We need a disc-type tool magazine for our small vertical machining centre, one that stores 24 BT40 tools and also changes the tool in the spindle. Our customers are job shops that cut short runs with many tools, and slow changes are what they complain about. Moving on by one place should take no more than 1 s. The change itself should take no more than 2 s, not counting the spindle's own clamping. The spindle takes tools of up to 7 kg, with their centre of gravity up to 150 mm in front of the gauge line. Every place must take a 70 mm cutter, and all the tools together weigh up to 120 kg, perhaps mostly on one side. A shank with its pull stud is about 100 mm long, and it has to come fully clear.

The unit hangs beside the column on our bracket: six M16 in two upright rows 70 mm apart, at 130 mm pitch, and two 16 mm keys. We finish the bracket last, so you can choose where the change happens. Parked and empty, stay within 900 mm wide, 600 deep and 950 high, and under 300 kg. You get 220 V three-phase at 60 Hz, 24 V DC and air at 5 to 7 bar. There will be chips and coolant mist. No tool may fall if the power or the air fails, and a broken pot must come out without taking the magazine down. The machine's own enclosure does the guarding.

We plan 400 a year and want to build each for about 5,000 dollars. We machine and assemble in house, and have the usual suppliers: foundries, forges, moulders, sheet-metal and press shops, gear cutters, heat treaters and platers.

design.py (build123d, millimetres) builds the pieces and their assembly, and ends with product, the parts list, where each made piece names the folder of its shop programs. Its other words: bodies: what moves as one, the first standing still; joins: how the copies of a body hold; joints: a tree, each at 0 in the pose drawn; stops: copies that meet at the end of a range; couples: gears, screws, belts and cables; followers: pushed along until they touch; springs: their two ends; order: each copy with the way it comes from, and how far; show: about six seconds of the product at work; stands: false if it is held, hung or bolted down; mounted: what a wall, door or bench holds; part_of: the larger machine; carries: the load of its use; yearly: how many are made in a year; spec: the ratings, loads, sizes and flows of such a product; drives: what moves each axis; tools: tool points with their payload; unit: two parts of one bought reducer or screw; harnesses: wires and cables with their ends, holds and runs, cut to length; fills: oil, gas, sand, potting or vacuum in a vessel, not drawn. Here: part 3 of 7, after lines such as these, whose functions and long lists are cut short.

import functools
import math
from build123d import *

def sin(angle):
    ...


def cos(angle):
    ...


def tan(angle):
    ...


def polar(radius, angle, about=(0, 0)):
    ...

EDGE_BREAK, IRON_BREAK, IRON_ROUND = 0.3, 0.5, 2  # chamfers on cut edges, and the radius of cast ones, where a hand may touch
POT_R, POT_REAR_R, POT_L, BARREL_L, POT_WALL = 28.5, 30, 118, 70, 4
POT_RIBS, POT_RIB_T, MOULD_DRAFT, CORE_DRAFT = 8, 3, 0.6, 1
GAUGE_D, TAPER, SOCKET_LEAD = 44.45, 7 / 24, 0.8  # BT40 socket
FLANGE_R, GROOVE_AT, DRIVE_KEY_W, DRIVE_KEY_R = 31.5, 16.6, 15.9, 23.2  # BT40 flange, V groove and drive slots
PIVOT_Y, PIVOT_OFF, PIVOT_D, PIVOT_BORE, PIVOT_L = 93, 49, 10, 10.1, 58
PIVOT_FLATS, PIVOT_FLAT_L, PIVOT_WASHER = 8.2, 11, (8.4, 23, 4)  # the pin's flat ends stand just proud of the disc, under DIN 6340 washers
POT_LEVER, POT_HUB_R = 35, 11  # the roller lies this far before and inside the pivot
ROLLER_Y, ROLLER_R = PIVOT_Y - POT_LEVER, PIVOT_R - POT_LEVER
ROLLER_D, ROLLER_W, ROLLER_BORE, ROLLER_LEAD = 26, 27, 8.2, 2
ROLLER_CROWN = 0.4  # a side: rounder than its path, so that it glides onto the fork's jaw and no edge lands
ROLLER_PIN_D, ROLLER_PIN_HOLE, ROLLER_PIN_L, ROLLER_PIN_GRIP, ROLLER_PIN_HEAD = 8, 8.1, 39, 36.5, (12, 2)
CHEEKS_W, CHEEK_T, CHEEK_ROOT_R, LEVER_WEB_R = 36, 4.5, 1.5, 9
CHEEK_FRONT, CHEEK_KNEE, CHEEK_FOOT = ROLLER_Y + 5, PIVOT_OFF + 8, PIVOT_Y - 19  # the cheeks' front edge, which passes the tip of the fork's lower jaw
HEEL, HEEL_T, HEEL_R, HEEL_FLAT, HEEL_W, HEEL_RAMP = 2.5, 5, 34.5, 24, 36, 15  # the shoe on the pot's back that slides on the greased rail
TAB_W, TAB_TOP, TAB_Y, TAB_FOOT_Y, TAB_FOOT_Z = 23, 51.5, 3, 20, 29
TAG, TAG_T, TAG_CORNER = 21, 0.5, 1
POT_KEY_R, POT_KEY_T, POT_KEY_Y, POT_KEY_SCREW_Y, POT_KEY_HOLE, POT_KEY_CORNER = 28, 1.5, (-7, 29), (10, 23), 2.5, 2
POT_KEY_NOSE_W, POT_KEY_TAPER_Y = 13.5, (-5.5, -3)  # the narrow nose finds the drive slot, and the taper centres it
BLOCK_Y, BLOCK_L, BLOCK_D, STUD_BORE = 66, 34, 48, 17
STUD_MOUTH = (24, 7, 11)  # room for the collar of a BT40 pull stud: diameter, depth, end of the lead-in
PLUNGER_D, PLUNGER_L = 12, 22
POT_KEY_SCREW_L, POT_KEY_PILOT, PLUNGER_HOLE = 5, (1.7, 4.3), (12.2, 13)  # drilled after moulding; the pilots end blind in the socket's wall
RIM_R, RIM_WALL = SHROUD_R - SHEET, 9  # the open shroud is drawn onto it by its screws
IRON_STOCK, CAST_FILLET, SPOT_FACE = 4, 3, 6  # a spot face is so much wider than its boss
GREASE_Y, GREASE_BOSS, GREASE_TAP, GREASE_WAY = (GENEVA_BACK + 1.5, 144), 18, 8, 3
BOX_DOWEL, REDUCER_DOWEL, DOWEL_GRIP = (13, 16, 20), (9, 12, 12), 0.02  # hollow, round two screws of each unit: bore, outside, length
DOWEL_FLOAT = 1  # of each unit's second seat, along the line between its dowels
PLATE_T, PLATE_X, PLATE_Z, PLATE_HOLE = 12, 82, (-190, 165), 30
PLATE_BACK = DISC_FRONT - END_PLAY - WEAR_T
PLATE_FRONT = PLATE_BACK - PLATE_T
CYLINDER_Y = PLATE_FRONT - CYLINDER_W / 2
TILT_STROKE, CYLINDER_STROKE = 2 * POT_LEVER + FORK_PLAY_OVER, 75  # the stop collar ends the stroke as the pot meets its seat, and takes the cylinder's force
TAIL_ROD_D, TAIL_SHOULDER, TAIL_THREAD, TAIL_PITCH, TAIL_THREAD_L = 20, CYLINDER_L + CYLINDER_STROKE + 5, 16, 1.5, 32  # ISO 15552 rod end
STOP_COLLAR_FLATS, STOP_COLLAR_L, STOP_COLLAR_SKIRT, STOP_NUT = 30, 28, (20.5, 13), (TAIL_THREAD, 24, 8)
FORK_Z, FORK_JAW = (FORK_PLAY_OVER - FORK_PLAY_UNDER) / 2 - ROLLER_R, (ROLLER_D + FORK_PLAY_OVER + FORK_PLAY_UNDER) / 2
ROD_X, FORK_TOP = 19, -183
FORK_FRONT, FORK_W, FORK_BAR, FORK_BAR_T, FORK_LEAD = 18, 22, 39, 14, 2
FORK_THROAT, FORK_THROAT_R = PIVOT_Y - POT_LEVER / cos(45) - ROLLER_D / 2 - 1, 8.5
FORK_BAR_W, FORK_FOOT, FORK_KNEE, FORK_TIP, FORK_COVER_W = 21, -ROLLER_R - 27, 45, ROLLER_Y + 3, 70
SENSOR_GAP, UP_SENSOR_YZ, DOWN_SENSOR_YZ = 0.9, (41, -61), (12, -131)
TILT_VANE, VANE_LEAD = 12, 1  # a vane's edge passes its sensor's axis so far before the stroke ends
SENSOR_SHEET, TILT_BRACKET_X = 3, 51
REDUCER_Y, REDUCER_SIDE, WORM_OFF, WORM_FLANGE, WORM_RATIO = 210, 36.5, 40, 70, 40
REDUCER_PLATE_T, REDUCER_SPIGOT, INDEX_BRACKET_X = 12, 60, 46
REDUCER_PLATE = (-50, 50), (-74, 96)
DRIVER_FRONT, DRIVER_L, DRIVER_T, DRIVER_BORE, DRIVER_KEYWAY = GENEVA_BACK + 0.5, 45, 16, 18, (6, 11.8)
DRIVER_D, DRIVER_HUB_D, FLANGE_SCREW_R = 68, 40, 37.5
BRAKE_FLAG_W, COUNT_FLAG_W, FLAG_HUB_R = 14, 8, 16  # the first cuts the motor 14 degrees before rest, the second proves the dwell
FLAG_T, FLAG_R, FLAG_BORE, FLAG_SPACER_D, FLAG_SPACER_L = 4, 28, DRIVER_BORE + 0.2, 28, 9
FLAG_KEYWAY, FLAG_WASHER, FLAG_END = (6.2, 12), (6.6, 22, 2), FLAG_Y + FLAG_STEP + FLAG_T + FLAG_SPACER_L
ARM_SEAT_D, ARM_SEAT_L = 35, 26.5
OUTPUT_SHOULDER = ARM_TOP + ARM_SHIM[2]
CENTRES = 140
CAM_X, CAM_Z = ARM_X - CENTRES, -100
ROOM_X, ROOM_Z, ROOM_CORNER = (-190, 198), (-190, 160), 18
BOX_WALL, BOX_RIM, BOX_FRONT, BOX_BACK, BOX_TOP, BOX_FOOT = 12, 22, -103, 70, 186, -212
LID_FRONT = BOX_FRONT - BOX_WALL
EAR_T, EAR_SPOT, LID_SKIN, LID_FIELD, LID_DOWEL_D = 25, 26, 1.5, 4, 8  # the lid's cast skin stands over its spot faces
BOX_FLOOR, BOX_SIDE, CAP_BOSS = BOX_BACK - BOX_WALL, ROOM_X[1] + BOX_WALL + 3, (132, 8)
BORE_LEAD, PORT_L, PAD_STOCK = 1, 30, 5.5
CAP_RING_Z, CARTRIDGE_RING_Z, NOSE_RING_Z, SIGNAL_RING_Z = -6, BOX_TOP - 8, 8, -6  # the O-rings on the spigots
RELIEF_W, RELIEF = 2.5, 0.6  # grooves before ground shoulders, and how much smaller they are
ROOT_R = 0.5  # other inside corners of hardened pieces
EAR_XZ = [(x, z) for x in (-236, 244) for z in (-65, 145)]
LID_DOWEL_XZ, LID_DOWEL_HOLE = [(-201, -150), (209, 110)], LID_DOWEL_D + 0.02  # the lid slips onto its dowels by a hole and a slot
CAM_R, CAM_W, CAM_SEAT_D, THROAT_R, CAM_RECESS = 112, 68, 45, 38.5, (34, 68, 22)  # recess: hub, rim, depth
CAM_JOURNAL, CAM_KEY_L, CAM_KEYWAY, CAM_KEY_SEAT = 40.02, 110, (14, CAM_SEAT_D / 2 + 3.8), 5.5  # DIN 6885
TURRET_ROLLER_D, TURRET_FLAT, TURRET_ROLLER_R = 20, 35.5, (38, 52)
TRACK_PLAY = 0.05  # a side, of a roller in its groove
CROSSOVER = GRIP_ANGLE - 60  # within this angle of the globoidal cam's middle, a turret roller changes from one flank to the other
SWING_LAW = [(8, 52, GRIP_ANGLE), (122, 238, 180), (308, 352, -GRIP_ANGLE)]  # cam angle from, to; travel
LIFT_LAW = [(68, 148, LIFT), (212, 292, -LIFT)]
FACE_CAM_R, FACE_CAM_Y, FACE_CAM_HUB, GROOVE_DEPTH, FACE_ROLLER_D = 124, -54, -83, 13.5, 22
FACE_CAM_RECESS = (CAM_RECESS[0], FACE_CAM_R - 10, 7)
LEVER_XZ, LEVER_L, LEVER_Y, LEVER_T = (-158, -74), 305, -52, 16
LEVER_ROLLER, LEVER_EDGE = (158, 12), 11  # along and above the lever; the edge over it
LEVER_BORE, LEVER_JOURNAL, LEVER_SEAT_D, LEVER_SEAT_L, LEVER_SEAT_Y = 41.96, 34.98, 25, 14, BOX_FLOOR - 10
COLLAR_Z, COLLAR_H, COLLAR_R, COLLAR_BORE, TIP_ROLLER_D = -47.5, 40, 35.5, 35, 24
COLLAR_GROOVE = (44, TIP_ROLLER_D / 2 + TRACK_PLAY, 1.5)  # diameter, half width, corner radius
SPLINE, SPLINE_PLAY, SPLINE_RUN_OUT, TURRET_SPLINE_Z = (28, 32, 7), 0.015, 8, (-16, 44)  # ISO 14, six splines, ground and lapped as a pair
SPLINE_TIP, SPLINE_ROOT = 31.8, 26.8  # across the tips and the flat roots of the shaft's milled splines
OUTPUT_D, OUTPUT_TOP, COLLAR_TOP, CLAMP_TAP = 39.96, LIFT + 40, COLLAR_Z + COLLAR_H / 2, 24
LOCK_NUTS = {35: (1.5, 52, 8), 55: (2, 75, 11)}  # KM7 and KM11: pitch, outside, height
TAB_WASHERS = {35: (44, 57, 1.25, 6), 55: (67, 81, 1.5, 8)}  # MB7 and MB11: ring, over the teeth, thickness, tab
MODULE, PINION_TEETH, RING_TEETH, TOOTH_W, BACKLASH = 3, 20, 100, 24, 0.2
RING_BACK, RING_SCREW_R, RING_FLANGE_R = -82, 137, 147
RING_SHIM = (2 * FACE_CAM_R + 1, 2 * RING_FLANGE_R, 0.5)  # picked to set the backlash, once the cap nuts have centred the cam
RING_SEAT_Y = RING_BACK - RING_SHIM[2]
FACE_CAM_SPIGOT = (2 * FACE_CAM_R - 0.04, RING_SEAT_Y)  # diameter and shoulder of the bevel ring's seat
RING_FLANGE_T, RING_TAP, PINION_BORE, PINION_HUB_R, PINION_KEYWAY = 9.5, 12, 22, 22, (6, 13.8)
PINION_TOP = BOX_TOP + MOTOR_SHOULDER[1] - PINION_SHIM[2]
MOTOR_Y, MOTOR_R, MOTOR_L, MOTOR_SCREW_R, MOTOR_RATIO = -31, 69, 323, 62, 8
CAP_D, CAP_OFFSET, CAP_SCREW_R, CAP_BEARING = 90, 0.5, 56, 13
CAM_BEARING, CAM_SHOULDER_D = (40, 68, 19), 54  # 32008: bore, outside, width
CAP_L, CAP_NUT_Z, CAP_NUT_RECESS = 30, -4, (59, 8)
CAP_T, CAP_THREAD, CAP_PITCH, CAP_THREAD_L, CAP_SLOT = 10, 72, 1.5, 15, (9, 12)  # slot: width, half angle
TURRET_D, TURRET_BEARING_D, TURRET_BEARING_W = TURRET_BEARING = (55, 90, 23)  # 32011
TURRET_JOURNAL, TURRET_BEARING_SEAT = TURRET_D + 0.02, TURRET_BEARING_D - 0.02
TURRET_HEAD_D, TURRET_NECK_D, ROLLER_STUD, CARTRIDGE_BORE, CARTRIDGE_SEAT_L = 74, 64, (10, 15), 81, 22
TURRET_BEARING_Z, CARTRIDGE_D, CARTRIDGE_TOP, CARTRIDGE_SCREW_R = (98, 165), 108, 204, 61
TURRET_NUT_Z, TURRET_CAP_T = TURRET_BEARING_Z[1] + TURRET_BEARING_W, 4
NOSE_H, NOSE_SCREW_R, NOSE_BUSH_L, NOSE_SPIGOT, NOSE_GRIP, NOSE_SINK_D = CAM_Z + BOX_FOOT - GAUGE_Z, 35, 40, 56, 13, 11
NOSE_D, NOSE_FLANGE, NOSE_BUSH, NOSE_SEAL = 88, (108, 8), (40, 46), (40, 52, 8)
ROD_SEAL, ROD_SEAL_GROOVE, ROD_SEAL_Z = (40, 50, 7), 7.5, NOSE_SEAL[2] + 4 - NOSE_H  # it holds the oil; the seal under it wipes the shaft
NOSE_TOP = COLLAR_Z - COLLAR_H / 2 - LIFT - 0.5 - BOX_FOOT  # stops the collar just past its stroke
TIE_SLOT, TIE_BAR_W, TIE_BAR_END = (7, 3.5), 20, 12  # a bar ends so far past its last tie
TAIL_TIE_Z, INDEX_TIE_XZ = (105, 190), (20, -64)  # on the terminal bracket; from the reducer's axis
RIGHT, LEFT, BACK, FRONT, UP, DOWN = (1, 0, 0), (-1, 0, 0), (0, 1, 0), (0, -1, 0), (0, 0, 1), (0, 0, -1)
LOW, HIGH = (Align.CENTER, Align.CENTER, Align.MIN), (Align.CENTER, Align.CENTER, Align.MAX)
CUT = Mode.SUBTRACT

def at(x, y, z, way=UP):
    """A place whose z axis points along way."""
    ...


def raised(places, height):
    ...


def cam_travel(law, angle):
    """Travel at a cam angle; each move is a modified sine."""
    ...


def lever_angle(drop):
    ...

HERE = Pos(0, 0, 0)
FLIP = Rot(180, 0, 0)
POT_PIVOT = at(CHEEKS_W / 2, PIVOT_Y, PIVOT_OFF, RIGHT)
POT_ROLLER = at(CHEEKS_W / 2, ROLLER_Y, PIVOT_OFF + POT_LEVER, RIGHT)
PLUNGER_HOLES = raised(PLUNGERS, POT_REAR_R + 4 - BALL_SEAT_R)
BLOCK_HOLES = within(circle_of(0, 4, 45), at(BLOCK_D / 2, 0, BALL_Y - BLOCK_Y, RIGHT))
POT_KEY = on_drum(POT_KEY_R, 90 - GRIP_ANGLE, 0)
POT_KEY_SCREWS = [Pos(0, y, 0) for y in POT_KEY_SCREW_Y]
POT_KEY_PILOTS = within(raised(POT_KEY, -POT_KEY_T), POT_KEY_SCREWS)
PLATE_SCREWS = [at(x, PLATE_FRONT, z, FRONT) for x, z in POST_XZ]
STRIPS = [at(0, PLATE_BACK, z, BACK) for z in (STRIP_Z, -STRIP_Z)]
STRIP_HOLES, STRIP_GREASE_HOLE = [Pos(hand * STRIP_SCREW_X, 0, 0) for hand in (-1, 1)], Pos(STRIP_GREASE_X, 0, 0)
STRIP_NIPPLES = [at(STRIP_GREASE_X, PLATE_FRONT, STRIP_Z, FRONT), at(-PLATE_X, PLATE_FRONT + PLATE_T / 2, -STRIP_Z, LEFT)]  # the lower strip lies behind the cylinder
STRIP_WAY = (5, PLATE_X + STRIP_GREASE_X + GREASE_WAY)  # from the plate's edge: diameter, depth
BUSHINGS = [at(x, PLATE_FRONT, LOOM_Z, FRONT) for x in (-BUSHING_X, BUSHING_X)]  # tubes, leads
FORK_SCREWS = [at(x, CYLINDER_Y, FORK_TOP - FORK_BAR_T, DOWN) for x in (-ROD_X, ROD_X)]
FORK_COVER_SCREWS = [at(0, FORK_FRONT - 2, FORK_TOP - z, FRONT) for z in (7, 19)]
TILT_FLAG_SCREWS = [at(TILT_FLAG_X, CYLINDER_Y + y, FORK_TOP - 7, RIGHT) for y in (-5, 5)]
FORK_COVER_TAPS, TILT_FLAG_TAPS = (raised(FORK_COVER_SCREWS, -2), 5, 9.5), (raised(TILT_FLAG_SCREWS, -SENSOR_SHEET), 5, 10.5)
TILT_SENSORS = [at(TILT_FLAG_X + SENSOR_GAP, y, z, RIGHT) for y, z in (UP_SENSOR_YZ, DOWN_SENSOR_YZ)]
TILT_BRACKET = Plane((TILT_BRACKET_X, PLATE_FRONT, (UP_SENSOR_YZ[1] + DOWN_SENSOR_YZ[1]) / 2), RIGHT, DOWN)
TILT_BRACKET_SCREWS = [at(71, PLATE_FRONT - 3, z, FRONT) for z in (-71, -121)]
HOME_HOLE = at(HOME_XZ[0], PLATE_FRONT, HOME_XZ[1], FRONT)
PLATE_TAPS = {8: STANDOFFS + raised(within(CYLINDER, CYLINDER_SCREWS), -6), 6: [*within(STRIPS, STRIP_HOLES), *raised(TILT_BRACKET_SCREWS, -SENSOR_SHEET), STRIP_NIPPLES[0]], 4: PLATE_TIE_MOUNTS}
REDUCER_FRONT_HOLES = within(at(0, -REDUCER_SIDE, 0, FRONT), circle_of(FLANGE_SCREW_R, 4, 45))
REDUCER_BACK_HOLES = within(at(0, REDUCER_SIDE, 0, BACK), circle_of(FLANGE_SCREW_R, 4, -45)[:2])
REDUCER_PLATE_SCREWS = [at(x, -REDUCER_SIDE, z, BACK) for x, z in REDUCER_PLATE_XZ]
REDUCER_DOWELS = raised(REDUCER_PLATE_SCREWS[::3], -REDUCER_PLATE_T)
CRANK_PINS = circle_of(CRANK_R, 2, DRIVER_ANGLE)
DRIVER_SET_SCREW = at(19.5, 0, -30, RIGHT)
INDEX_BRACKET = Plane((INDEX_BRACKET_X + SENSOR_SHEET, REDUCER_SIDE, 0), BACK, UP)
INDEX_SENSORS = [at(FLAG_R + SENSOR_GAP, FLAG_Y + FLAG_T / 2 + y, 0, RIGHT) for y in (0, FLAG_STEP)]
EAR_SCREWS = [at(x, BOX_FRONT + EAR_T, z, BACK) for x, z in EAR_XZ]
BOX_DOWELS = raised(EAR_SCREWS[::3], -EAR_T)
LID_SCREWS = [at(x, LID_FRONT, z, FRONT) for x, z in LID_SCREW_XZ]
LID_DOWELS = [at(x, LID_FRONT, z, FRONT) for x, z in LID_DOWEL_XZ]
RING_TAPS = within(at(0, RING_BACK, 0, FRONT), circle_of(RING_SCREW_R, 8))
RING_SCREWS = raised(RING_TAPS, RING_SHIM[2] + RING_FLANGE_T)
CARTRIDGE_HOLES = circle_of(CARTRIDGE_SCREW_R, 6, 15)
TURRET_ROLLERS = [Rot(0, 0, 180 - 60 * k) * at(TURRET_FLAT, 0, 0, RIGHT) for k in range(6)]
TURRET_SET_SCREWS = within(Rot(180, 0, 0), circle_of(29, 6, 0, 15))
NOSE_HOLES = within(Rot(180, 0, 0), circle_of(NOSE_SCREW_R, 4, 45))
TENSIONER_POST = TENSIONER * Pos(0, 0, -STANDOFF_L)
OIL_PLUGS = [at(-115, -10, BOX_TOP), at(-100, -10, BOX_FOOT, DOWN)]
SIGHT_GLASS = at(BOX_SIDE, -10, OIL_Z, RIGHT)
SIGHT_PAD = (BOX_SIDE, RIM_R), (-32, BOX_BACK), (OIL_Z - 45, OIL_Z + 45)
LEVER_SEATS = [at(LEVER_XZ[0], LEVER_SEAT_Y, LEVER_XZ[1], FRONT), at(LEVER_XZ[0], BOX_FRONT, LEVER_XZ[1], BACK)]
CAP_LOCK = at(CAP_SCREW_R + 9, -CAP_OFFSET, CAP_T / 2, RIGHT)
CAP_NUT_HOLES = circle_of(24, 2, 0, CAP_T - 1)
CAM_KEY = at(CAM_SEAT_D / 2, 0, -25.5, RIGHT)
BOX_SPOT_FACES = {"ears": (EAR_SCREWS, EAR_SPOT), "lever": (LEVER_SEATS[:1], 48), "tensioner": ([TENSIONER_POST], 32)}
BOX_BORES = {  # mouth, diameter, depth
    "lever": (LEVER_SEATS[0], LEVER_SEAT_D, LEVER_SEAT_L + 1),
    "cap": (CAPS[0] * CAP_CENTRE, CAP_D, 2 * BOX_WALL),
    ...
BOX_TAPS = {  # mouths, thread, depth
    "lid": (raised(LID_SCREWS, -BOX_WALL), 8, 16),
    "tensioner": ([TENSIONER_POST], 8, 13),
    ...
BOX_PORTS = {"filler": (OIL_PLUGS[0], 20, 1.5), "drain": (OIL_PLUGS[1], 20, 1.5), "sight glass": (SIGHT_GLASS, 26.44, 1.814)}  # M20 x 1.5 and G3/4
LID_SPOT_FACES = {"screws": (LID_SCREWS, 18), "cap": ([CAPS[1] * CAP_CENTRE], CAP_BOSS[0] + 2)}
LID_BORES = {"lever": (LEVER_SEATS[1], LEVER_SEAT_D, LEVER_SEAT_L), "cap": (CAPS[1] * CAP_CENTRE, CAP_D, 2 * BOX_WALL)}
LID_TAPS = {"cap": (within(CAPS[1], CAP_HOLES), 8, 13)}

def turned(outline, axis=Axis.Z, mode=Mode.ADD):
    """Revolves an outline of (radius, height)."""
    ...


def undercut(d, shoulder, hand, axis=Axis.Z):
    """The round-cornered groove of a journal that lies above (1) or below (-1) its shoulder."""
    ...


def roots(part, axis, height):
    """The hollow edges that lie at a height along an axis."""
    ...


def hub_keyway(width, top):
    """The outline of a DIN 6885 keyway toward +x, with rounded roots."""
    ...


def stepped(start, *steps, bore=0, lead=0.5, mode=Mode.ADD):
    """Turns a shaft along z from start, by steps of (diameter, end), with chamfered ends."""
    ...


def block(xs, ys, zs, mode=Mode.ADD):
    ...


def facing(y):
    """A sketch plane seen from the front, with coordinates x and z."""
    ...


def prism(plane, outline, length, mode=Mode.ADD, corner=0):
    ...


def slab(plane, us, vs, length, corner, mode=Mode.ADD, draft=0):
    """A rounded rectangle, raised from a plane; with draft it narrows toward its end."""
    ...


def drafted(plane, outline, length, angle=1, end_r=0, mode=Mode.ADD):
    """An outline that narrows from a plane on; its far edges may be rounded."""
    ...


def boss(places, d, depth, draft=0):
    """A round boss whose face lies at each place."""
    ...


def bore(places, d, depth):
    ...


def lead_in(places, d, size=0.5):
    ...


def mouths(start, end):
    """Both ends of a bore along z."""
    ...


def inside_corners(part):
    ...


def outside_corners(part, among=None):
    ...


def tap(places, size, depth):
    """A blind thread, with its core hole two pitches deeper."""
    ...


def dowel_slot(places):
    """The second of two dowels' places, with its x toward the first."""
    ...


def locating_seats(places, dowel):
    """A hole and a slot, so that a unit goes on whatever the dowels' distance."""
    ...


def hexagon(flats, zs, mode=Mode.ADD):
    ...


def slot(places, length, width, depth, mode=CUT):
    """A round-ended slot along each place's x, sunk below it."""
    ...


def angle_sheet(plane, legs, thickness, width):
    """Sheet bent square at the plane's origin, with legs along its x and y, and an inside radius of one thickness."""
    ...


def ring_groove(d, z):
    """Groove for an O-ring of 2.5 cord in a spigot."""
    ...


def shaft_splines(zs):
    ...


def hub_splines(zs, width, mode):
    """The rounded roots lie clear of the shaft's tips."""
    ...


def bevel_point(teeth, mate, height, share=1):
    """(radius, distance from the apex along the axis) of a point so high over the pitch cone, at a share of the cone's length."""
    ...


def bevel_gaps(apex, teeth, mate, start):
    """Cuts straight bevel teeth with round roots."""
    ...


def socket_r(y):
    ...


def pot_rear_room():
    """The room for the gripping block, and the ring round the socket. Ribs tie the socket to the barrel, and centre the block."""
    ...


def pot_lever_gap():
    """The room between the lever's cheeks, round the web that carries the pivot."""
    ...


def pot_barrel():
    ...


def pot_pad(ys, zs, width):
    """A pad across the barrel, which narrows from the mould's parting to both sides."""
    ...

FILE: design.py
def pot_blank():
    """All that the two halves of the mould form; they part on x = 0."""
    pivot, roller = (PIVOT_Y, PIVOT_OFF), (ROLLER_Y, PIVOT_OFF + POT_LEVER)
    seat = DRIVE_KEY_W / 2 + 0.15
    with BuildPart() as pot:
        with BuildSketch(Plane.YZ) as lever:
            with BuildLine():
                CenterArc(pivot, POT_HUB_R, 0, 45)
                Line(polar(POT_HUB_R, 45, pivot), polar(POT_HUB_R, 45, roller))
                CenterArc(roller, POT_HUB_R, 45, 225)
                FilletPolyline(polar(POT_HUB_R, 270, roller), (CHEEK_FRONT, roller[1] - POT_HUB_R), (CHEEK_FRONT, CHEEK_KNEE), (CHEEK_FOOT, POT_REAR_R + 5), (CHEEK_FOOT, POT_R - 8), radius=4)
                Polyline((CHEEK_FOOT, POT_R - 8), (PIVOT_Y + POT_HUB_R, POT_R - 8), polar(POT_HUB_R, 0, pivot))
            make_face()
        extrude(lever.sketch, CHEEKS_W / 2, dir=RIGHT, taper=MOULD_DRAFT)
        with BuildSketch(Plane.YZ.offset(POT_RIB_T / 2)) as window:
            with Locations((PIVOT_Y, PIVOT_OFF / 2)):
                Rectangle(2 * (LEVER_WEB_R - POT_RIB_T), PIVOT_OFF)
            with Locations(pivot):
                Circle(PIVOT_D / 2 + POT_RIB_T, mode=CUT)
            fillet(window.vertices().group_by(Axis.Y)[-1], 0.5)
        extrude(window.sketch, CHEEKS_W / 2, taper=-MOULD_DRAFT, mode=CUT)
        for place, d in ((POT_PIVOT, PIVOT_D), (POT_ROLLER, ROLLER_PIN_D)):  # cored for the reamer
            with Locations(place):
                Cone(d / 2 - 0.25, d / 2 - 0.05, CHEEKS_W / 2, align=HIGH, mode=CUT)
        prism(Plane.XY.offset(POT_R - 6), [(0, TAB_Y), (TAB_W / 2, TAB_Y), (TAB_W / 2, TAB_Y + POT_WALL - 0.5), (0, TAB_Y + POT_WALL)], TAB_TOP - POT_R + 6)
        prism(facing(TAB_Y), [(0, TAB_TOP), (TAB_W / 2, TAB_TOP - 0.3, 1.5), (TAB_W / 2, TAB_TOP - 5), (TAB_W, TAB_TOP + 1), (0, TAB_TOP + 1)], -POT_WALL, CUT)
        mirror(about=Plane.YZ)
        add(pot_barrel())
        fillet([edge for edge in inside_corners(pot.part) if edge.center().Y > BARREL_L and edge.center().Z < POT_REAR_R + 1], CHEEK_ROOT_R)
        add(pot_pad((TAB_Y + 1, TAB_FOOT_Y), (POT_R - 5, TAB_FOOT_Z), TAB_W))
        add(pot_pad((POT_L + HEEL - HEEL_T, POT_L + HEEL + 1), (-HEEL_R, 8 - POT_REAR_R), HEEL_W))
        split(bisect_by=facing(POT_L + HEEL))
        fillet([edge for edge in inside_corners(pot.part) if edge.center().Z < 0 and edge.center().Y < POT_L - 1], CHEEK_ROOT_R)
        prism(Plane(raised(POT_KEY, -POT_KEY_T)[0] * Rot(90, 0, 0)), [(seat, 0), (seat + 3, 4), (-seat - 3, 4), (-seat, 0)], -POT_KEY_Y[1] - 0.5, CUT)
    return pot.part


def pot_moulding():
    with BuildPart() as pot:
        add(pot_blank())
        add(pot_lever_gap(), mode=CUT)
        add(pot_rear_room(), mode=CUT)
        turned([(0, 0), (socket_r(0) + SOCKET_LEAD, 0), *[(socket_r(y), y) for y in (SOCKET_LEAD, BLOCK_Y)], (0, BLOCK_Y)], Axis.Y, CUT)  # BT40 socket
        # The rear face, and the heel with its ramps
        block((-POT_L, POT_L), (POT_L, POT_L + HEEL), (0, POT_L), CUT)
        for hand in (1, -1):
            prism(Plane.XY, [(hand * x, POT_L + y) for x, y in ((HEEL_FLAT / 2, HEEL), (HEEL_FLAT / 2 + HEEL / tan(HEEL_RAMP), 0), (POT_L, 0), (POT_L, HEEL))], -POT_L, CUT)
    return pot.part


def make_pot():
    with BuildPart() as pot:
        add(pot_moulding())
        bore(POT_PIVOT, PIVOT_BORE, CHEEKS_W)
        bore(POT_ROLLER, ROLLER_PIN_HOLE, CHEEKS_W)
        bore(POT_KEY_PILOTS, *POT_KEY_PILOT)
        bore(PLUNGER_HOLES, *PLUNGER_HOLE)
    return pot.part


def make_pivot_pin():
    """Its ends are clamped by their flats, whose shoulders keep it centred between the disc's lugs."""
    with BuildPart() as pin:
        stepped(-PIVOT_L / 2, (PIVOT_D, PIVOT_L / 2))
        for end in (1, -1):
            for side in (1, -1):
                block((-PIVOT_D, PIVOT_D), (side * PIVOT_FLATS / 2, side * PIVOT_D), (end * (PIVOT_L / 2 - PIVOT_FLAT_L), end * PIVOT_L), CUT)
    return pin.part

def make_pot_key():
    """Enters a drive slot of the BT40 flange."""
    nose, side = POT_KEY_NOSE_W / 2, DRIVE_KEY_W / 2
    with BuildPart() as key:
        angle_sheet(Plane((0, POT_KEY_Y[0], 0), BACK, LEFT), (POT_KEY_Y[1] - POT_KEY_Y[0], POT_KEY_R - DRIVE_KEY_R), POT_KEY_T, DRIVE_KEY_W)
        for hand in (1, -1):
            prism(Plane.XY, [(hand * x, y) for x, y in ((side, POT_KEY_Y[0]), (nose, POT_KEY_Y[0]), *zip((nose, side), POT_KEY_TAPER_Y))], DRIVE_KEY_R - POT_KEY_R, CUT)
        fillet(key.edges().filter_by(Axis.Z).group_by(Axis.Y)[-1], POT_KEY_CORNER)
        bore(POT_KEY_SCREWS, POT_KEY_HOLE, POT_KEY_T)
    return key.part


def make_number_tag():
    with BuildPart() as tag:
        slab(Plane.XY, (-TAG / 2, TAG / 2), (-TAG / 2, TAG / 2), TAG_T, TAG_CORNER)
    return tag.part


def make_gripping_block():
    """Seat of a BT40 pull stud."""
    mouth_d, depth, lead = STUD_MOUTH
    with BuildPart() as grip:
        stepped(0, (BLOCK_D - 0.1, BLOCK_L))
        turned([(0, 0), (mouth_d / 2, 0), (mouth_d / 2, depth), (STUD_BORE / 2, lead), (STUD_BORE / 2, BLOCK_L), (0, BLOCK_L)], mode=CUT)
        bore(BLOCK_HOLES, PLUNGER_D, BLOCK_D / 2)
    return grip.part


def make_pot_roller():
    """A case-hardened barrel."""
    half, end_r = ROLLER_W / 2, ROLLER_D / 2 - ROLLER_CROWN
    end = [(end_r, half - ROLLER_LEAD), (end_r - ROLLER_LEAD, half), (ROLLER_BORE / 2, half)]
    with BuildPart() as roller:
        with BuildSketch(Plane.XZ):
            with BuildLine():
                ends = Polyline(*end, *[(r, -z) for r, z in end[::-1]])
                ThreePointArc(ends @ 1, (ROLLER_D / 2, 0), ends @ 0)
            make_face()
        revolve(axis=Axis.Z)
    return roller.part


# ---- Tilt unit
def make_cylinder_plate():
    with BuildPart() as plate:
        block((-PLATE_X, PLATE_X), (PLATE_FRONT, PLATE_BACK), PLATE_Z)
        chamfer(plate.edges().filter_by(Axis.Y), 6)
        bore(PLATE_SCREWS, 11, PLATE_T)
        for size, places in PLATE_TAPS.items():
            bore(places, size, PLATE_T)
        bore(STRIP_NIPPLES[1], 6, GREASE_TAP)
        bore(STRIP_NIPPLES[1], *STRIP_WAY)
        bore(STRIPS[1] * STRIP_GREASE_HOLE, GREASE_WAY, PLATE_T / 2)
        bore(HOME_HOLE, 12, PLATE_T)
        bore(BUSHINGS, PLATE_HOLE, PLATE_T)
    return plate.part


def make_tilt_fork():
    def jaws(x, depth, more, draft=0):
        slab(Plane.YZ.offset(x), (FORK_THROAT - more, PIVOT_Y), (FORK_Z - FORK_JAW - more, FORK_Z + FORK_JAW + more), depth, FORK_THROAT_R + more, CUT, draft)
    with BuildPart() as fork:
        block((-FORK_BAR, FORK_BAR), (CYLINDER_Y - FORK_BAR_W / 2, CYLINDER_Y + FORK_BAR_W / 2), (FORK_TOP - FORK_BAR_T, FORK_TOP))
        prism(Plane.YZ.offset(-FORK_W / 2), [(FORK_FRONT, FORK_TOP), (FORK_FRONT, FORK_FOOT, 3), (FORK_KNEE, FORK_FOOT), (FORK_TIP, FORK_FOOT + 6, 2),
                                             (FORK_TIP, FORK_TOP - 16, 2), (FORK_KNEE, FORK_TOP)], FORK_W)
        fillet([edge for hand in (1, -1) for edge in roots(fork.part, Axis.X, hand * FORK_W / 2)], ROOT_R)
        jaws(-FORK_W / 2, FORK_W, 0)
        for hand in (1, -1):  # lead-ins for the rollers that pass through
            jaws(hand * FORK_W / 2, -hand * FORK_LEAD, FORK_LEAD * tan(30), 30)
        bore(FORK_SCREWS, 9, FORK_BAR_T)
        tap(*FORK_COVER_TAPS)
        tap(*TILT_FLAG_TAPS)
    return fork.part


def make_stop_collar():
    """Screwed onto the tail rod and locked by a nut; its skirt lands on the cylinder's cap."""
    with BuildPart() as collar:
        stepped(0, (STOP_COLLAR_FLATS + 5, STOP_COLLAR_L), bore=TAIL_THREAD, lead=3)
        hexagon(STOP_COLLAR_FLATS, (0, STOP_COLLAR_L), Mode.INTERSECT)
        bore(FLIP, *STOP_COLLAR_SKIRT)
    return collar.part


def make_fork_cover():
    with BuildPart() as cover:
        slab(facing(FORK_FRONT), (-FORK_COVER_W / 2, FORK_COVER_W / 2), (FORK_FOOT + 2, FORK_TOP + 2), 2, 3)
        bore(FORK_COVER_SCREWS, 5.5, 2)
    return cover.part


def make_tilt_flag():
    front, back, low = CYLINDER_Y - 11, CYLINDER_Y + 11, FORK_TOP - 14
    up_tip, up_edge, neck = UP_SENSOR_YZ[0] + 9, UP_SENSOR_YZ[1] + VANE_LEAD, UP_SENSOR_YZ[0] - 11
    down_tip, down_edge = DOWN_SENSOR_YZ[0] - 9, DOWN_SENSOR_YZ[1] + TILT_STROKE - VANE_LEAD
    with BuildPart() as flag:
        prism(Plane.YZ.offset(FORK_BAR), [(front, low), (back, low), (back, up_edge - TILT_VANE), (up_tip, up_edge - TILT_VANE), (up_tip, up_edge), (neck, up_edge),
                                          (neck, down_edge + TILT_VANE), (down_tip, down_edge + TILT_VANE), (down_tip, down_edge), (front, down_edge)], SENSOR_SHEET, corner=2)
        bore(TILT_FLAG_SCREWS, 5.5, SENSOR_SHEET)
    return flag.part


def make_tilt_sensor_bracket():
    with BuildPart() as bracket:
        angle_sheet(TILT_BRACKET, (30, PLATE_FRONT), SENSOR_SHEET, 89)
        bore(raised(TILT_SENSORS, 15), 12.5, 15)
        bore(TILT_BRACKET_SCREWS, 6.6, 3)
    return bracket.part


# ---- Index drive
def make_reducer_plate():
    with BuildPart() as plate:
        slab(facing(-REDUCER_SIDE), *REDUCER_PLATE, REDUCER_PLATE_T, 6)
        bore(at(0, -REDUCER_SIDE, 0, BACK), REDUCER_SPIGOT, REDUCER_PLATE_T)  # worm box 040 spigot
        lead_in(at(0, -REDUCER_SIDE, 0, BACK), REDUCER_SPIGOT)
        bore(REDUCER_PLATE_SCREWS, 9, REDUCER_PLATE_T)
        locating_seats(REDUCER_DOWELS, REDUCER_DOWEL)
        bore(raised(REDUCER_FRONT_HOLES, REDUCER_PLATE_T), 6.6, REDUCER_PLATE_T)
    return plate.part


def make_geneva_driver():
    width, top = DRIVER_KEYWAY  # DIN 6885
    with BuildPart() as driver:
        stepped(-DRIVER_L, (DRIVER_HUB_D, -DRIVER_T), (DRIVER_D, 0), bore=DRIVER_BORE)
        lead_in(mouths(-DRIVER_L, 0), DRIVER_BORE)
        block((0, top), (-width / 2, width / 2), (-DRIVER_L, 0), CUT)
        bore(CRANK_PINS, 6, DRIVER_T)
        bore(raised(DRIVER_SET_SCREW, 1), 6, 10)
    return driver.part


def flag_seat(length):
    """Bore and keyway for the reducer's shaft."""
    width, top = FLAG_KEYWAY
    bore(Pos(0, 0, length), FLAG_BORE, length)
    block((0, top), (-width / 2, width / 2), (0, length), CUT)


def flag(width):
    """A vane with two ends, one for each half turn."""
    with BuildPart() as vane:
        with BuildSketch():
            Circle(FLAG_R)
            Rectangle(width, 2 * FLAG_R + 2, mode=Mode.INTERSECT)
            Circle(FLAG_HUB_R)
        extrude(amount=FLAG_T)
        flag_seat(FLAG_T)
    return vane.part


def make_brake_flag():
    return flag(BRAKE_FLAG_W)


def make_count_flag():
    return flag(COUNT_FLAG_W)


def make_flag_spacer():
    with BuildPart() as spacer:
        stepped(0, (FLAG_SPACER_D, FLAG_SPACER_L))
        flag_seat(FLAG_SPACER_L)
    return spacer.part


def make_index_sensor_bracket():
    x, z = INDEX_TIE_XZ
    with BuildPart() as bracket:
        angle_sheet(INDEX_BRACKET, (56, 31), SENSOR_SHEET, 76)
        slab(facing(REDUCER_SIDE), (x - TIE_BAR_W / 2, x + TIE_BAR_W / 2), (z - 4, 0), -SENSOR_SHEET, 3)  # the tongue to which the two leads are tied
        slot(at(x, REDUCER_SIDE, z + 6, FRONT), *TIE_SLOT, SENSOR_SHEET)
        bore(at(0, REDUCER_SIDE + 3, 0, BACK), 61, 3)
        bore(raised(REDUCER_BACK_HOLES, 3), 6.6, 3)
        bore(raised(INDEX_SENSORS, 24), 12.5, 10)
    return bracket.part


# ---- Cam box
def box_outline(more):
    return [(ROOM_X[u > 0] + u * more, ROOM_Z[v > 0] + v * more, ROOM_CORNER + more) for u, v in ((-1, -1), (1, -1), (1, 1), (-1, 1))]


def cam_housing_casting():
    """Parted at the lid's face. The wall's outline carries the pads for the drain, the nose, the sight glass and all that stands on top."""
    (left, low, corner), _, (right, high, _), _ = box_outline(BOX_WALL)
    top, foot, side, rim = BOX_TOP + 7, BOX_FOOT - 7, BOX_SIDE + 5, ROOM_X[0] - BOX_RIM
    drain, glass, filler = OIL_PLUGS[1].position.X, SIGHT_GLASS.position.Z, OIL_PLUGS[0].position.X
    wall = [(left, low, corner), (drain - 24, low, 6), (drain - 19, foot, 7), (drain + 19, foot, 7), (drain + 24, low, 6), (CENTRES - 53, low, 6), (CENTRES - 48, foot, 7), (right, foot, 24),
            (right, glass - 32, 8), (side, glass - 24, 8), (side, glass + 24, 8), (right, glass + 32, 8), (right, top, 7), (filler - 22, top, 7), (filler - 28, high, 6), (left, high, corner)]
    ears = {(x, z): [(root, z - 18, 5), (tip, z - 18, 16), (tip, z + 18, 16), (root, z + 18, 5)] for x, z in EAR_XZ for root, tip in [(side + 6, x + 17) if x > 0 else (rim, x - 17)]}
    flange = [(rim, foot - 5, corner), (side + 6, foot - 5, corner), *ears[EAR_XZ[2]], *ears[EAR_XZ[3]], (side + 6, top + 5, 12), (rim, top + 5, 25), *(ears[EAR_XZ[0]] + ears[EAR_XZ[1]])[::-1]]
    parting = BOX_FRONT - IRON_STOCK
    with BuildPart() as casting:
        drafted(facing(parting), wall, parting - BOX_BACK - IRON_STOCK)
        drafted(facing(parting), flange, -IRON_STOCK - EAR_T - 2, end_r=IRON_ROUND)
        drafted(facing(parting), box_outline(0), parting - BOX_FLOOR, mode=CUT)
        boss(raised(LEVER_SEATS[0], IRON_STOCK), 40, BOX_FLOOR - LEVER_SEAT_Y + IRON_STOCK, 3)
        boss(at(0, BOX_FLOOR - CAP_BOSS[1], CAP_OFFSET, FRONT), *CAP_BOSS, 3)
        boss(raised(TENSIONER_POST, IRON_STOCK), 24, 20, 3)
        fillet(inside_corners(casting.part), CAST_FILLET)
        slab(facing(parting), (-RIM_R, RIM_R), (BOX_FOOT - PAD_STOCK, BOX_TOP + PAD_STOCK), 2 * parting, 10, Mode.INTERSECT, 1)
    return casting.part


def machined(spot_faces, bores, taps):
    for places, d in spot_faces.values():
        bore(raised(places, 10), d, 10)
    for place, d, depth in bores.values():
        bore(place, d, depth)
        if d > LEVER_SEAT_D:
            lead_in(place, d, BORE_LEAD)
    for places, size, depth in taps.values():
        tap(places, size, depth)


def make_cam_housing():
    with BuildPart() as housing:
        add(cam_housing_casting())
        block((-RIM_R, RIM_R), (BOX_FRONT, BOX_BACK), (BOX_FOOT, BOX_TOP), Mode.INTERSECT)
        block(*SIGHT_PAD, CUT)
        front, *_, back = housing.faces().filter_by(Plane.XZ).sort_by(Axis.Y)
        foot, *_, top = housing.faces().filter_by(Plane.XY).sort_by(Axis.Z)
        chamfer(outside_corners(housing.part, [edge for face in (front, back, foot, top) for edge in face.outer_wire().edges()]), IRON_BREAK)
        machined(BOX_SPOT_FACES, BOX_BORES, BOX_TAPS)
        bore(raised(LID_DOWELS, -BOX_WALL), LID_DOWEL_D - 0.02, 16)
        bore(EAR_SCREWS, 13.5, EAR_T)
        locating_seats(BOX_DOWELS, BOX_DOWEL)
        for place, d, _ in BOX_PORTS.values():
            bore(place, d, PORT_L)
    return housing.part


def cam_lid_casting():
    outside, inside = LID_FRONT - LID_SKIN, BOX_FRONT + IRON_STOCK
    with BuildPart() as casting:
        drafted(facing(outside), box_outline(BOX_RIM), outside - inside)
        drafted(facing(inside), box_outline(0), IRON_STOCK + LID_FIELD, 3, mode=CUT)
        boss(at(LEVER_XZ[0], LID_FRONT - 8, LEVER_XZ[1], FRONT), 44, 8, 3)
        boss(raised(LEVER_SEATS[1], IRON_STOCK), 46, IRON_STOCK + LID_FIELD, 3)
        boss(at(0, BOX_FRONT + CAP_BOSS[1], CAP_OFFSET, BACK), CAP_BOSS[0], CAP_BOSS[1] + LID_FIELD, 3)
        fillet(inside_corners(casting.part), CAST_FILLET)
    return casting.part


def make_cam_lid():
    """Sealed to the housing with a liquid gasket."""
    with BuildPart() as lid:
        add(cam_lid_casting())
        turned([(CAP_D, BOX_FRONT), (RIM_R, BOX_FRONT), (RIM_R, 0), (CAP_D, 0)], Axis.Y, CUT)
        split(bisect_by=Plane.XY.offset(ROOM_Z[0] - BOX_RIM + LID_SKIN))  # the edge that had the gate
        machined(LID_SPOT_FACES, LID_BORES, LID_TAPS)
        bore(LID_SCREWS, 9, BOX_WALL)
        bore(raised(LID_DOWELS[0], LID_SKIN), LID_DOWEL_HOLE, BOX_WALL + LID_SKIN)
        slot(dowel_slot(raised(LID_DOWELS, LID_SKIN)), LID_DOWEL_HOLE + DOWEL_FLOAT, LID_DOWEL_HOLE, BOX_WALL + LID_SKIN)
    return lid.part


def make_eccentric_cap():
    """Turned in its slots, it moves the cam toward the turret."""
    mouth, (width, swing) = Pos(0, -CAP_OFFSET, CAP_T), CAP_SLOT
    with BuildPart() as cap:
        stepped(-CAP_L, (CAP_D - 0.03, 0), (2 * CAP_SCREW_R + 18, CAP_T), lead=1)
        ring_groove(CAP_D, CAP_RING_Z)
        bore(mouth, CAM_BEARING[1], CAP_L + CAP_T)
        bore(mouth, CAP_THREAD, CAP_THREAD_L)
        bore(raised(mouth, -CAP_THREAD_L), CAP_THREAD + RELIEF, 2 * CAP_PITCH)
        bore(CAP_LOCK, 6, CAP_D / 2)
        with BuildSketch():
            for angle in range(45, 360, 90):
                SlotArc(Edge.make_circle(CAP_SCREW_R, start_angle=angle - swing, end_angle=angle + swing), width)
        extrude(amount=CAP_T, dir=UP, mode=CUT)
    return cap.part


def make_cap_nut():
    """Sets the bearing's preload. It goes in with thread sealant, and a set screw locks it."""
    with BuildPart() as nut:
        stepped(-CAP_BEARING, (CAM_BEARING[1] - 0.5, CAP_NUT_Z), (CAP_THREAD, CAP_T - 1), lead=1)
        bore(at(0, 0, -CAP_BEARING, DOWN), *CAP_NUT_RECESS)
        bore(CAP_NUT_HOLES, 6, 6)
    return nut.part


def make_camshaft():
    front, rear = FACE_CAM_HUB + 0.5, BOX_BACK - CAP_BEARING - CAM_BEARING[2]  # the bearings' shoulders
    with BuildPart() as shaft:
        stepped(LID_FRONT + CAP_BEARING, (CAM_JOURNAL, front - RELIEF_W), (CAM_JOURNAL - RELIEF, front), (CAM_SEAT_D - 0.02, CAM_W / 2 - RELIEF_W), (CAM_SEAT_D - RELIEF, CAM_W / 2),
                (CAM_SHOULDER_D, rear), (CAM_JOURNAL - RELIEF, rear + RELIEF_W), (CAM_JOURNAL, BOX_BACK - CAP_BEARING), lead=1)
        slot(CAM_KEY, CAM_KEY_L, CAM_KEYWAY[0], CAM_KEY_SEAT)
    return shaft.part


def cam_seat(front, back):
    """Bore and keyway along y."""
    bore(at(0, back, 0, BACK), CAM_SEAT_D, back - front)
    lead_in([at(0, front, 0, FRONT), at(0, back, 0, BACK)], CAM_SEAT_D)
    prism(facing(back), hub_keyway(*CAM_KEYWAY), back - front, CUT)


def recess(y, hand, hub, rim, depth):
    """A ring that is milled into a cam's face."""
    turned([(hub, y), (hub, y - hand * depth), (rim, y - hand * depth), (rim, y)], Axis.Y, CUT)


def roller_track(roller, start, end):
    """The room that one turret roller sweeps in the cam between two cam angles, over a round root.
    All its play lies on the outer flank, so two rollers always grip the rib between them, and the eccentric caps preload them alike in every dwell."""
    half, mouth, root = TURRET_ROLLER_D / 2 + TRACK_PLAY, TURRET_ROLLER_R[0] - 4, TURRET_ROLLER_R[1]
    sections = []
    for angle in range(start, end + 1, 2):
        turn = 60 * roller + cam_travel(SWING_LAW, angle)
        rate = (cam_travel(SWING_LAW, angle + 0.01) - cam_travel(SWING_LAW, angle - 0.01)) / 0.02
        along, across = Vector(-cos(turn), -sin(turn), 0), Vector(sin(turn), -cos(turn), 0)
        outward = TRACK_PLAY * sin(90 * min(max(turn / CROSSOVER, -1), 1))

        def wall(radius, hand):
            normal = (across * (CENTRES - radius * cos(turn)) - Vector(UP) * radius * rate).normalized()
            return (Vector(CENTRES, 0, 0) + along * radius + normal * (hand * half + outward)).rotate(Axis.Y, -angle)
        left, right = [[wall(r, hand) for r in (mouth, (mouth + root) / 2, root)[::hand]] for hand in (1, -1)]
        deeper = along.rotate(Axis.Y, -angle) * half * 4 / 3
        sections.append(Wire([Edge.make_spline(left, parameters=[0, 1, 2]), Edge.make_bezier(left[2], left[2] + deeper, right[0] + deeper, right[0]),
                              Edge.make_spline(right, parameters=[0, 1, 2]), Edge.make_line(right[2], left[0])]))
    return Solid.make_loft(sections)


def globoidal_blank():
    with BuildPart() as blank:
        turned([(0, -CAM_W / 2), (CAM_R, -CAM_W / 2), (CAM_R, CAM_W / 2), (0, CAM_W / 2)], Axis.Y)
        chamfer(blank.edges().filter_by(GeomType.CIRCLE), 2)  # blunts the ribs where they run out
        for hand in (1, -1):
            recess(hand * CAM_W / 2, hand, *CAM_RECESS)
        cam_seat(-CAM_W / 2, CAM_W / 2)
    return blank.part


def make_globoidal_cam():
    with BuildPart() as cam:
        add(globoidal_blank())
        with BuildSketch():
            with Locations((CENTRES, 0)):
                Circle(THROAT_R)
        revolve(axis=Axis.Y, mode=CUT)
        for track in ((0, -210, 144), (1, -326, -156), (1, -28, 28), (-1, -180, 178), (-2, -160, -28)):
            add(roller_track(*track), mode=CUT)
    return cam.part


def lift_groove(offset):
    """Points (x, z) of one flank of the face cam's groove."""
    def centre(angle):
        roller = Vector(*LEVER_XZ) + Vector(*LEVER_ROLLER).rotate(Axis.Z, lever_angle(cam_travel(LIFT_LAW, angle)))
        return roller.rotate(Axis.Z, angle)
    points = []
    for angle in range(0, 360, 3):
        way = (centre(angle + 0.01) - centre(angle - 0.01)).normalized()
        points.append(centre(angle) + Vector(way.Y, -way.X) * offset)
    return points


def face_cam_blank():
    rim, back, spigot_r = FACE_CAM_RECESS[1], RING_SEAT_Y - RING_FLANGE_T, FACE_CAM_SPIGOT[0] / 2
    with BuildPart() as blank:
        turned([(0, FACE_CAM_Y), (FACE_CAM_R - 1, FACE_CAM_Y), (spigot_r, FACE_CAM_Y - 1), (spigot_r, RING_SEAT_Y), (RING_FLANGE_R, RING_SEAT_Y),
                (RING_FLANGE_R, back + 1), (RING_FLANGE_R - 1, back), (rim + 1, back), (rim, back + 1), (rim, FACE_CAM_HUB), (0, FACE_CAM_HUB)], Axis.Y)
        undercut(*FACE_CAM_SPIGOT, 1, Axis.Y)
        cam_seat(FACE_CAM_HUB, FACE_CAM_Y)
    return blank.part


def make_face_cam():
    with BuildPart() as cam:
        add(face_cam_blank())
        recess(FACE_CAM_HUB, -1, *FACE_CAM_RECESS)
        fillet(roots(cam.part, Axis.Y, FACE_CAM_HUB + FACE_CAM_RECESS[2]), ROOT_R)
        with BuildSketch(facing(FACE_CAM_Y)):
            for hand, mode in ((1, Mode.ADD), (-1, CUT)):
                with BuildLine():
                    Spline(*lift_groove(hand * (FACE_ROLLER_D / 2 + TRACK_PLAY)), periodic=True)
                make_face(mode=mode)
        extrude(amount=GROOVE_DEPTH, dir=FRONT, mode=CUT)
        fillet(roots(cam.part, Axis.Y, FACE_CAM_Y - GROOVE_DEPTH), ROOT_R)
        bore(RING_SCREWS, 9, RING_FLANGE_T)
    return cam.part


TOOTH_SHARE = 1 - TOOTH_W / (MODULE * math.hypot(RING_TEETH, PINION_TEETH) / 2)
PINION_TOE = bevel_point(PINION_TEETH, RING_TEETH, MODULE, TOOTH_SHARE)[1]


def bevel_ring_blank():
    heel, toe = [(r, MOTOR_Y - along) for r, along in (bevel_point(RING_TEETH, PINION_TEETH, MODULE, share) for share in (1, TOOTH_SHARE))]
    with BuildPart() as blank:
        turned([(FACE_CAM_R, RING_BACK), (heel[0], RING_BACK), heel, toe, (FACE_CAM_R, toe[1] - 3 * MODULE)], Axis.Y)
        lead_in(at(0, RING_BACK, 0, FRONT), 2 * FACE_CAM_R, BORE_LEAD)
    return blank.part


def make_bevel_ring():
    with BuildPart() as ring:
        add(bevel_ring_blank())
        bevel_gaps(at(0, MOTOR_Y, 0, FRONT), RING_TEETH, PINION_TEETH, 90)
        tap(RING_TAPS, 8, RING_TAP)
    return ring.part


def make_ring_shim():
    inside, outside, thickness = RING_SHIM
    with BuildPart() as shim:
        with BuildSketch(facing(RING_BACK)):
            Circle(outside / 2)
            Circle(inside / 2, mode=CUT)
        extrude(amount=thickness)
        bore(raised(RING_TAPS, thickness), 9, thickness)
    return shim.part


def bevel_pinion_blank():
    cone = [bevel_point(PINION_TEETH, RING_TEETH, h * MODULE, share) for h, share in ((1, TOOTH_SHARE), (1, 1), (-2, 1))]
    toe, top = PINION_TOE, PINION_TOP
    with BuildPart() as blank:
        turned([(PINION_BORE / 2, toe), *cone, (PINION_HUB_R, cone[2][1], 2 * ROOT_R), (PINION_HUB_R, top - 1), (PINION_HUB_R - 1, top), (PINION_BORE / 2, top)])
        lead_in(mouths(toe, top), PINION_BORE)
    return blank.part


def make_bevel_pinion():
    with BuildPart() as pinion:
        add(bevel_pinion_blank())
        bevel_gaps(HERE, PINION_TEETH, RING_TEETH, 180 / PINION_TEETH - 90)
        prism(Plane.XY, hub_keyway(*PINION_KEYWAY), BOX_TOP, CUT)
    return pinion.part


def nut_steps(d, seat):
    """The relief and thread for a locknut that clamps what ends at this height."""
    pitch, _, height = LOCK_NUTS[d]
    return [(d - 1.4 * pitch, seat - 1 + 1.5 * pitch + 0.25), (d, seat + height + 2.5)]


def tab_slot(d, seat):
    """Where the slot for a tab washer begins, on its floor."""
    return at(0, d / 2 - 2.7, seat, BACK)


def cut_tab_slot(d, seat):
    width = TAB_WASHERS[d][3]
    slot(tab_slot(d, seat) * Rot(0, 0, -90) * Pos(7, 0, 4), 14 + width, width, 4)

def make_turret():
    low, (foot, splined) = TURRET_BEARING_Z[0] - TURRET_BEARING_W, TURRET_SPLINE_Z
    with BuildPart() as turret:
        stepped(foot, (TURRET_HEAD_D, -foot), (TURRET_NECK_D, low), (TURRET_JOURNAL - RELIEF, low + RELIEF_W), (TURRET_JOURNAL, TURRET_BEARING_Z[0] + 1),
                (TURRET_D - 1, TURRET_BEARING_Z[1] - 1), (TURRET_JOURNAL, TURRET_NUT_Z - 1), *nut_steps(TURRET_D, TURRET_NUT_Z), lead=1)
        cut_tab_slot(TURRET_D, TURRET_NUT_Z)
        bore(Pos(0, 0, CARTRIDGE_TOP), SPLINE[1] + 2, CARTRIDGE_TOP - splined)
        hub_splines(TURRET_SPLINE_Z, SPLINE[2], CUT)
        lead_in(at(0, 0, foot, DOWN), SPLINE[0], 2.5)
        bore(raised(TURRET_ROLLERS, 3), 18, 3)
        bore(TURRET_ROLLERS, ROLLER_STUD[0], ROLLER_STUD[1] + 1)
        bore(raised(TURRET_SET_SCREWS, 1), 6, 14)
    return turret.part


def make_turret_cartridge():
    low, high = TURRET_BEARING_Z
    with BuildPart() as cartridge:
        stepped(low - CARTRIDGE_SEAT_L, (CARTRIDGE_D - 2, ROOM_Z[1]), (CARTRIDGE_D - 0.03, BOX_TOP), (2 * CARTRIDGE_SCREW_R + 14, CARTRIDGE_TOP), bore=CARTRIDGE_BORE, lead=1)
        bore(Pos(0, 0, low), TURRET_BEARING_SEAT, CARTRIDGE_SEAT_L)
        bore(Pos(0, 0, CARTRIDGE_TOP), TURRET_BEARING_SEAT, CARTRIDGE_TOP - high)
        lead_in(mouths(low - CARTRIDGE_SEAT_L, CARTRIDGE_TOP), TURRET_BEARING_SEAT, BORE_LEAD)
        ring_groove(CARTRIDGE_D, CARTRIDGE_RING_Z)
        bore(raised(CARTRIDGE_HOLES, CARTRIDGE_TOP), 6.6, CARTRIDGE_TOP - BOX_TOP)
    return cartridge.part


def make_turret_cap():
    """Sealed with a liquid gasket, over bearings that are packed with grease."""
    with BuildPart() as cap:
        Cylinder(CARTRIDGE_SCREW_R + 7, TURRET_CAP_T, align=LOW)
        bore(raised(CARTRIDGE_HOLES, TURRET_CAP_T), 6.6, TURRET_CAP_T)
    return cap.part


def make_output_shaft():
    shoulder, (relief, threaded) = OUTPUT_SHOULDER - CAM_Z, nut_steps(COLLAR_BORE, COLLAR_TOP)
    splined = threaded[1] + SPLINE_RUN_OUT
    with BuildPart() as shaft:
        shaft_splines((splined, OUTPUT_TOP))
        stepped(splined - 5, (SPLINE[1] + 1, OUTPUT_TOP), lead=2, mode=Mode.INTERSECT)
        stepped(shoulder - ARM_SEAT_L, (ARM_SEAT_D - 0.02, shoulder), lead=0)
        chamfer(shaft.edges().sort_by(Axis.Z)[0], 1)
        stepped(shoulder, (OUTPUT_D, COLLAR_TOP - COLLAR_H))
        stepped(COLLAR_TOP - COLLAR_H, (COLLAR_BORE - 0.02, COLLAR_TOP - 1), relief, threaded, (SPLINE_ROOT - 0.3, splined), lead=0)
        cut_tab_slot(COLLAR_BORE, COLLAR_TOP)
        tap(at(0, 0, shoulder - ARM_SEAT_L, DOWN), 12, CLAMP_TAP)
    return shaft.part


def make_lift_collar():
    floor_d, half, corner = COLLAR_GROOVE
    with BuildPart() as collar:
        stepped(-COLLAR_H / 2, (2 * COLLAR_R, COLLAR_H / 2), bore=COLLAR_BORE)
        turned([(COLLAR_R, -half), (floor_d / 2, -half, corner), (floor_d / 2, half, corner), (COLLAR_R, half)], mode=CUT)
        lead_in(mouths(-COLLAR_H / 2, COLLAR_H / 2), COLLAR_BORE)
    return collar.part


def make_nose():
    """Guides the output shaft; its lower face presses the safety pins in."""
    with BuildPart() as nose:
        stepped(-NOSE_H, (NOSE_FLANGE[0], NOSE_FLANGE[1] - NOSE_H), (NOSE_D, 0), (NOSE_SPIGOT - 0.03, NOSE_TOP), bore=NOSE_BUSH[0] + 1, lead=1)
        for place, d, depth in zip(mouths(-NOSE_H, NOSE_TOP), (NOSE_SEAL[1], NOSE_BUSH[1] - 0.02), (NOSE_SEAL[2], NOSE_BUSH_L)):
            bore(place, d, depth)
            lead_in(place, d)
        bore(Pos(0, 0, ROD_SEAL_Z + ROD_SEAL_GROOVE), ROD_SEAL[1], ROD_SEAL_GROOVE)
        ring_groove(NOSE_SPIGOT, NOSE_RING_Z)
        bore(raised(NOSE_HOLES, NOSE_H), NOSE_SINK_D, NOSE_H - NOSE_GRIP)
        bore(raised(NOSE_HOLES, NOSE_GRIP), 6.6, NOSE_GRIP)
    return nose.part
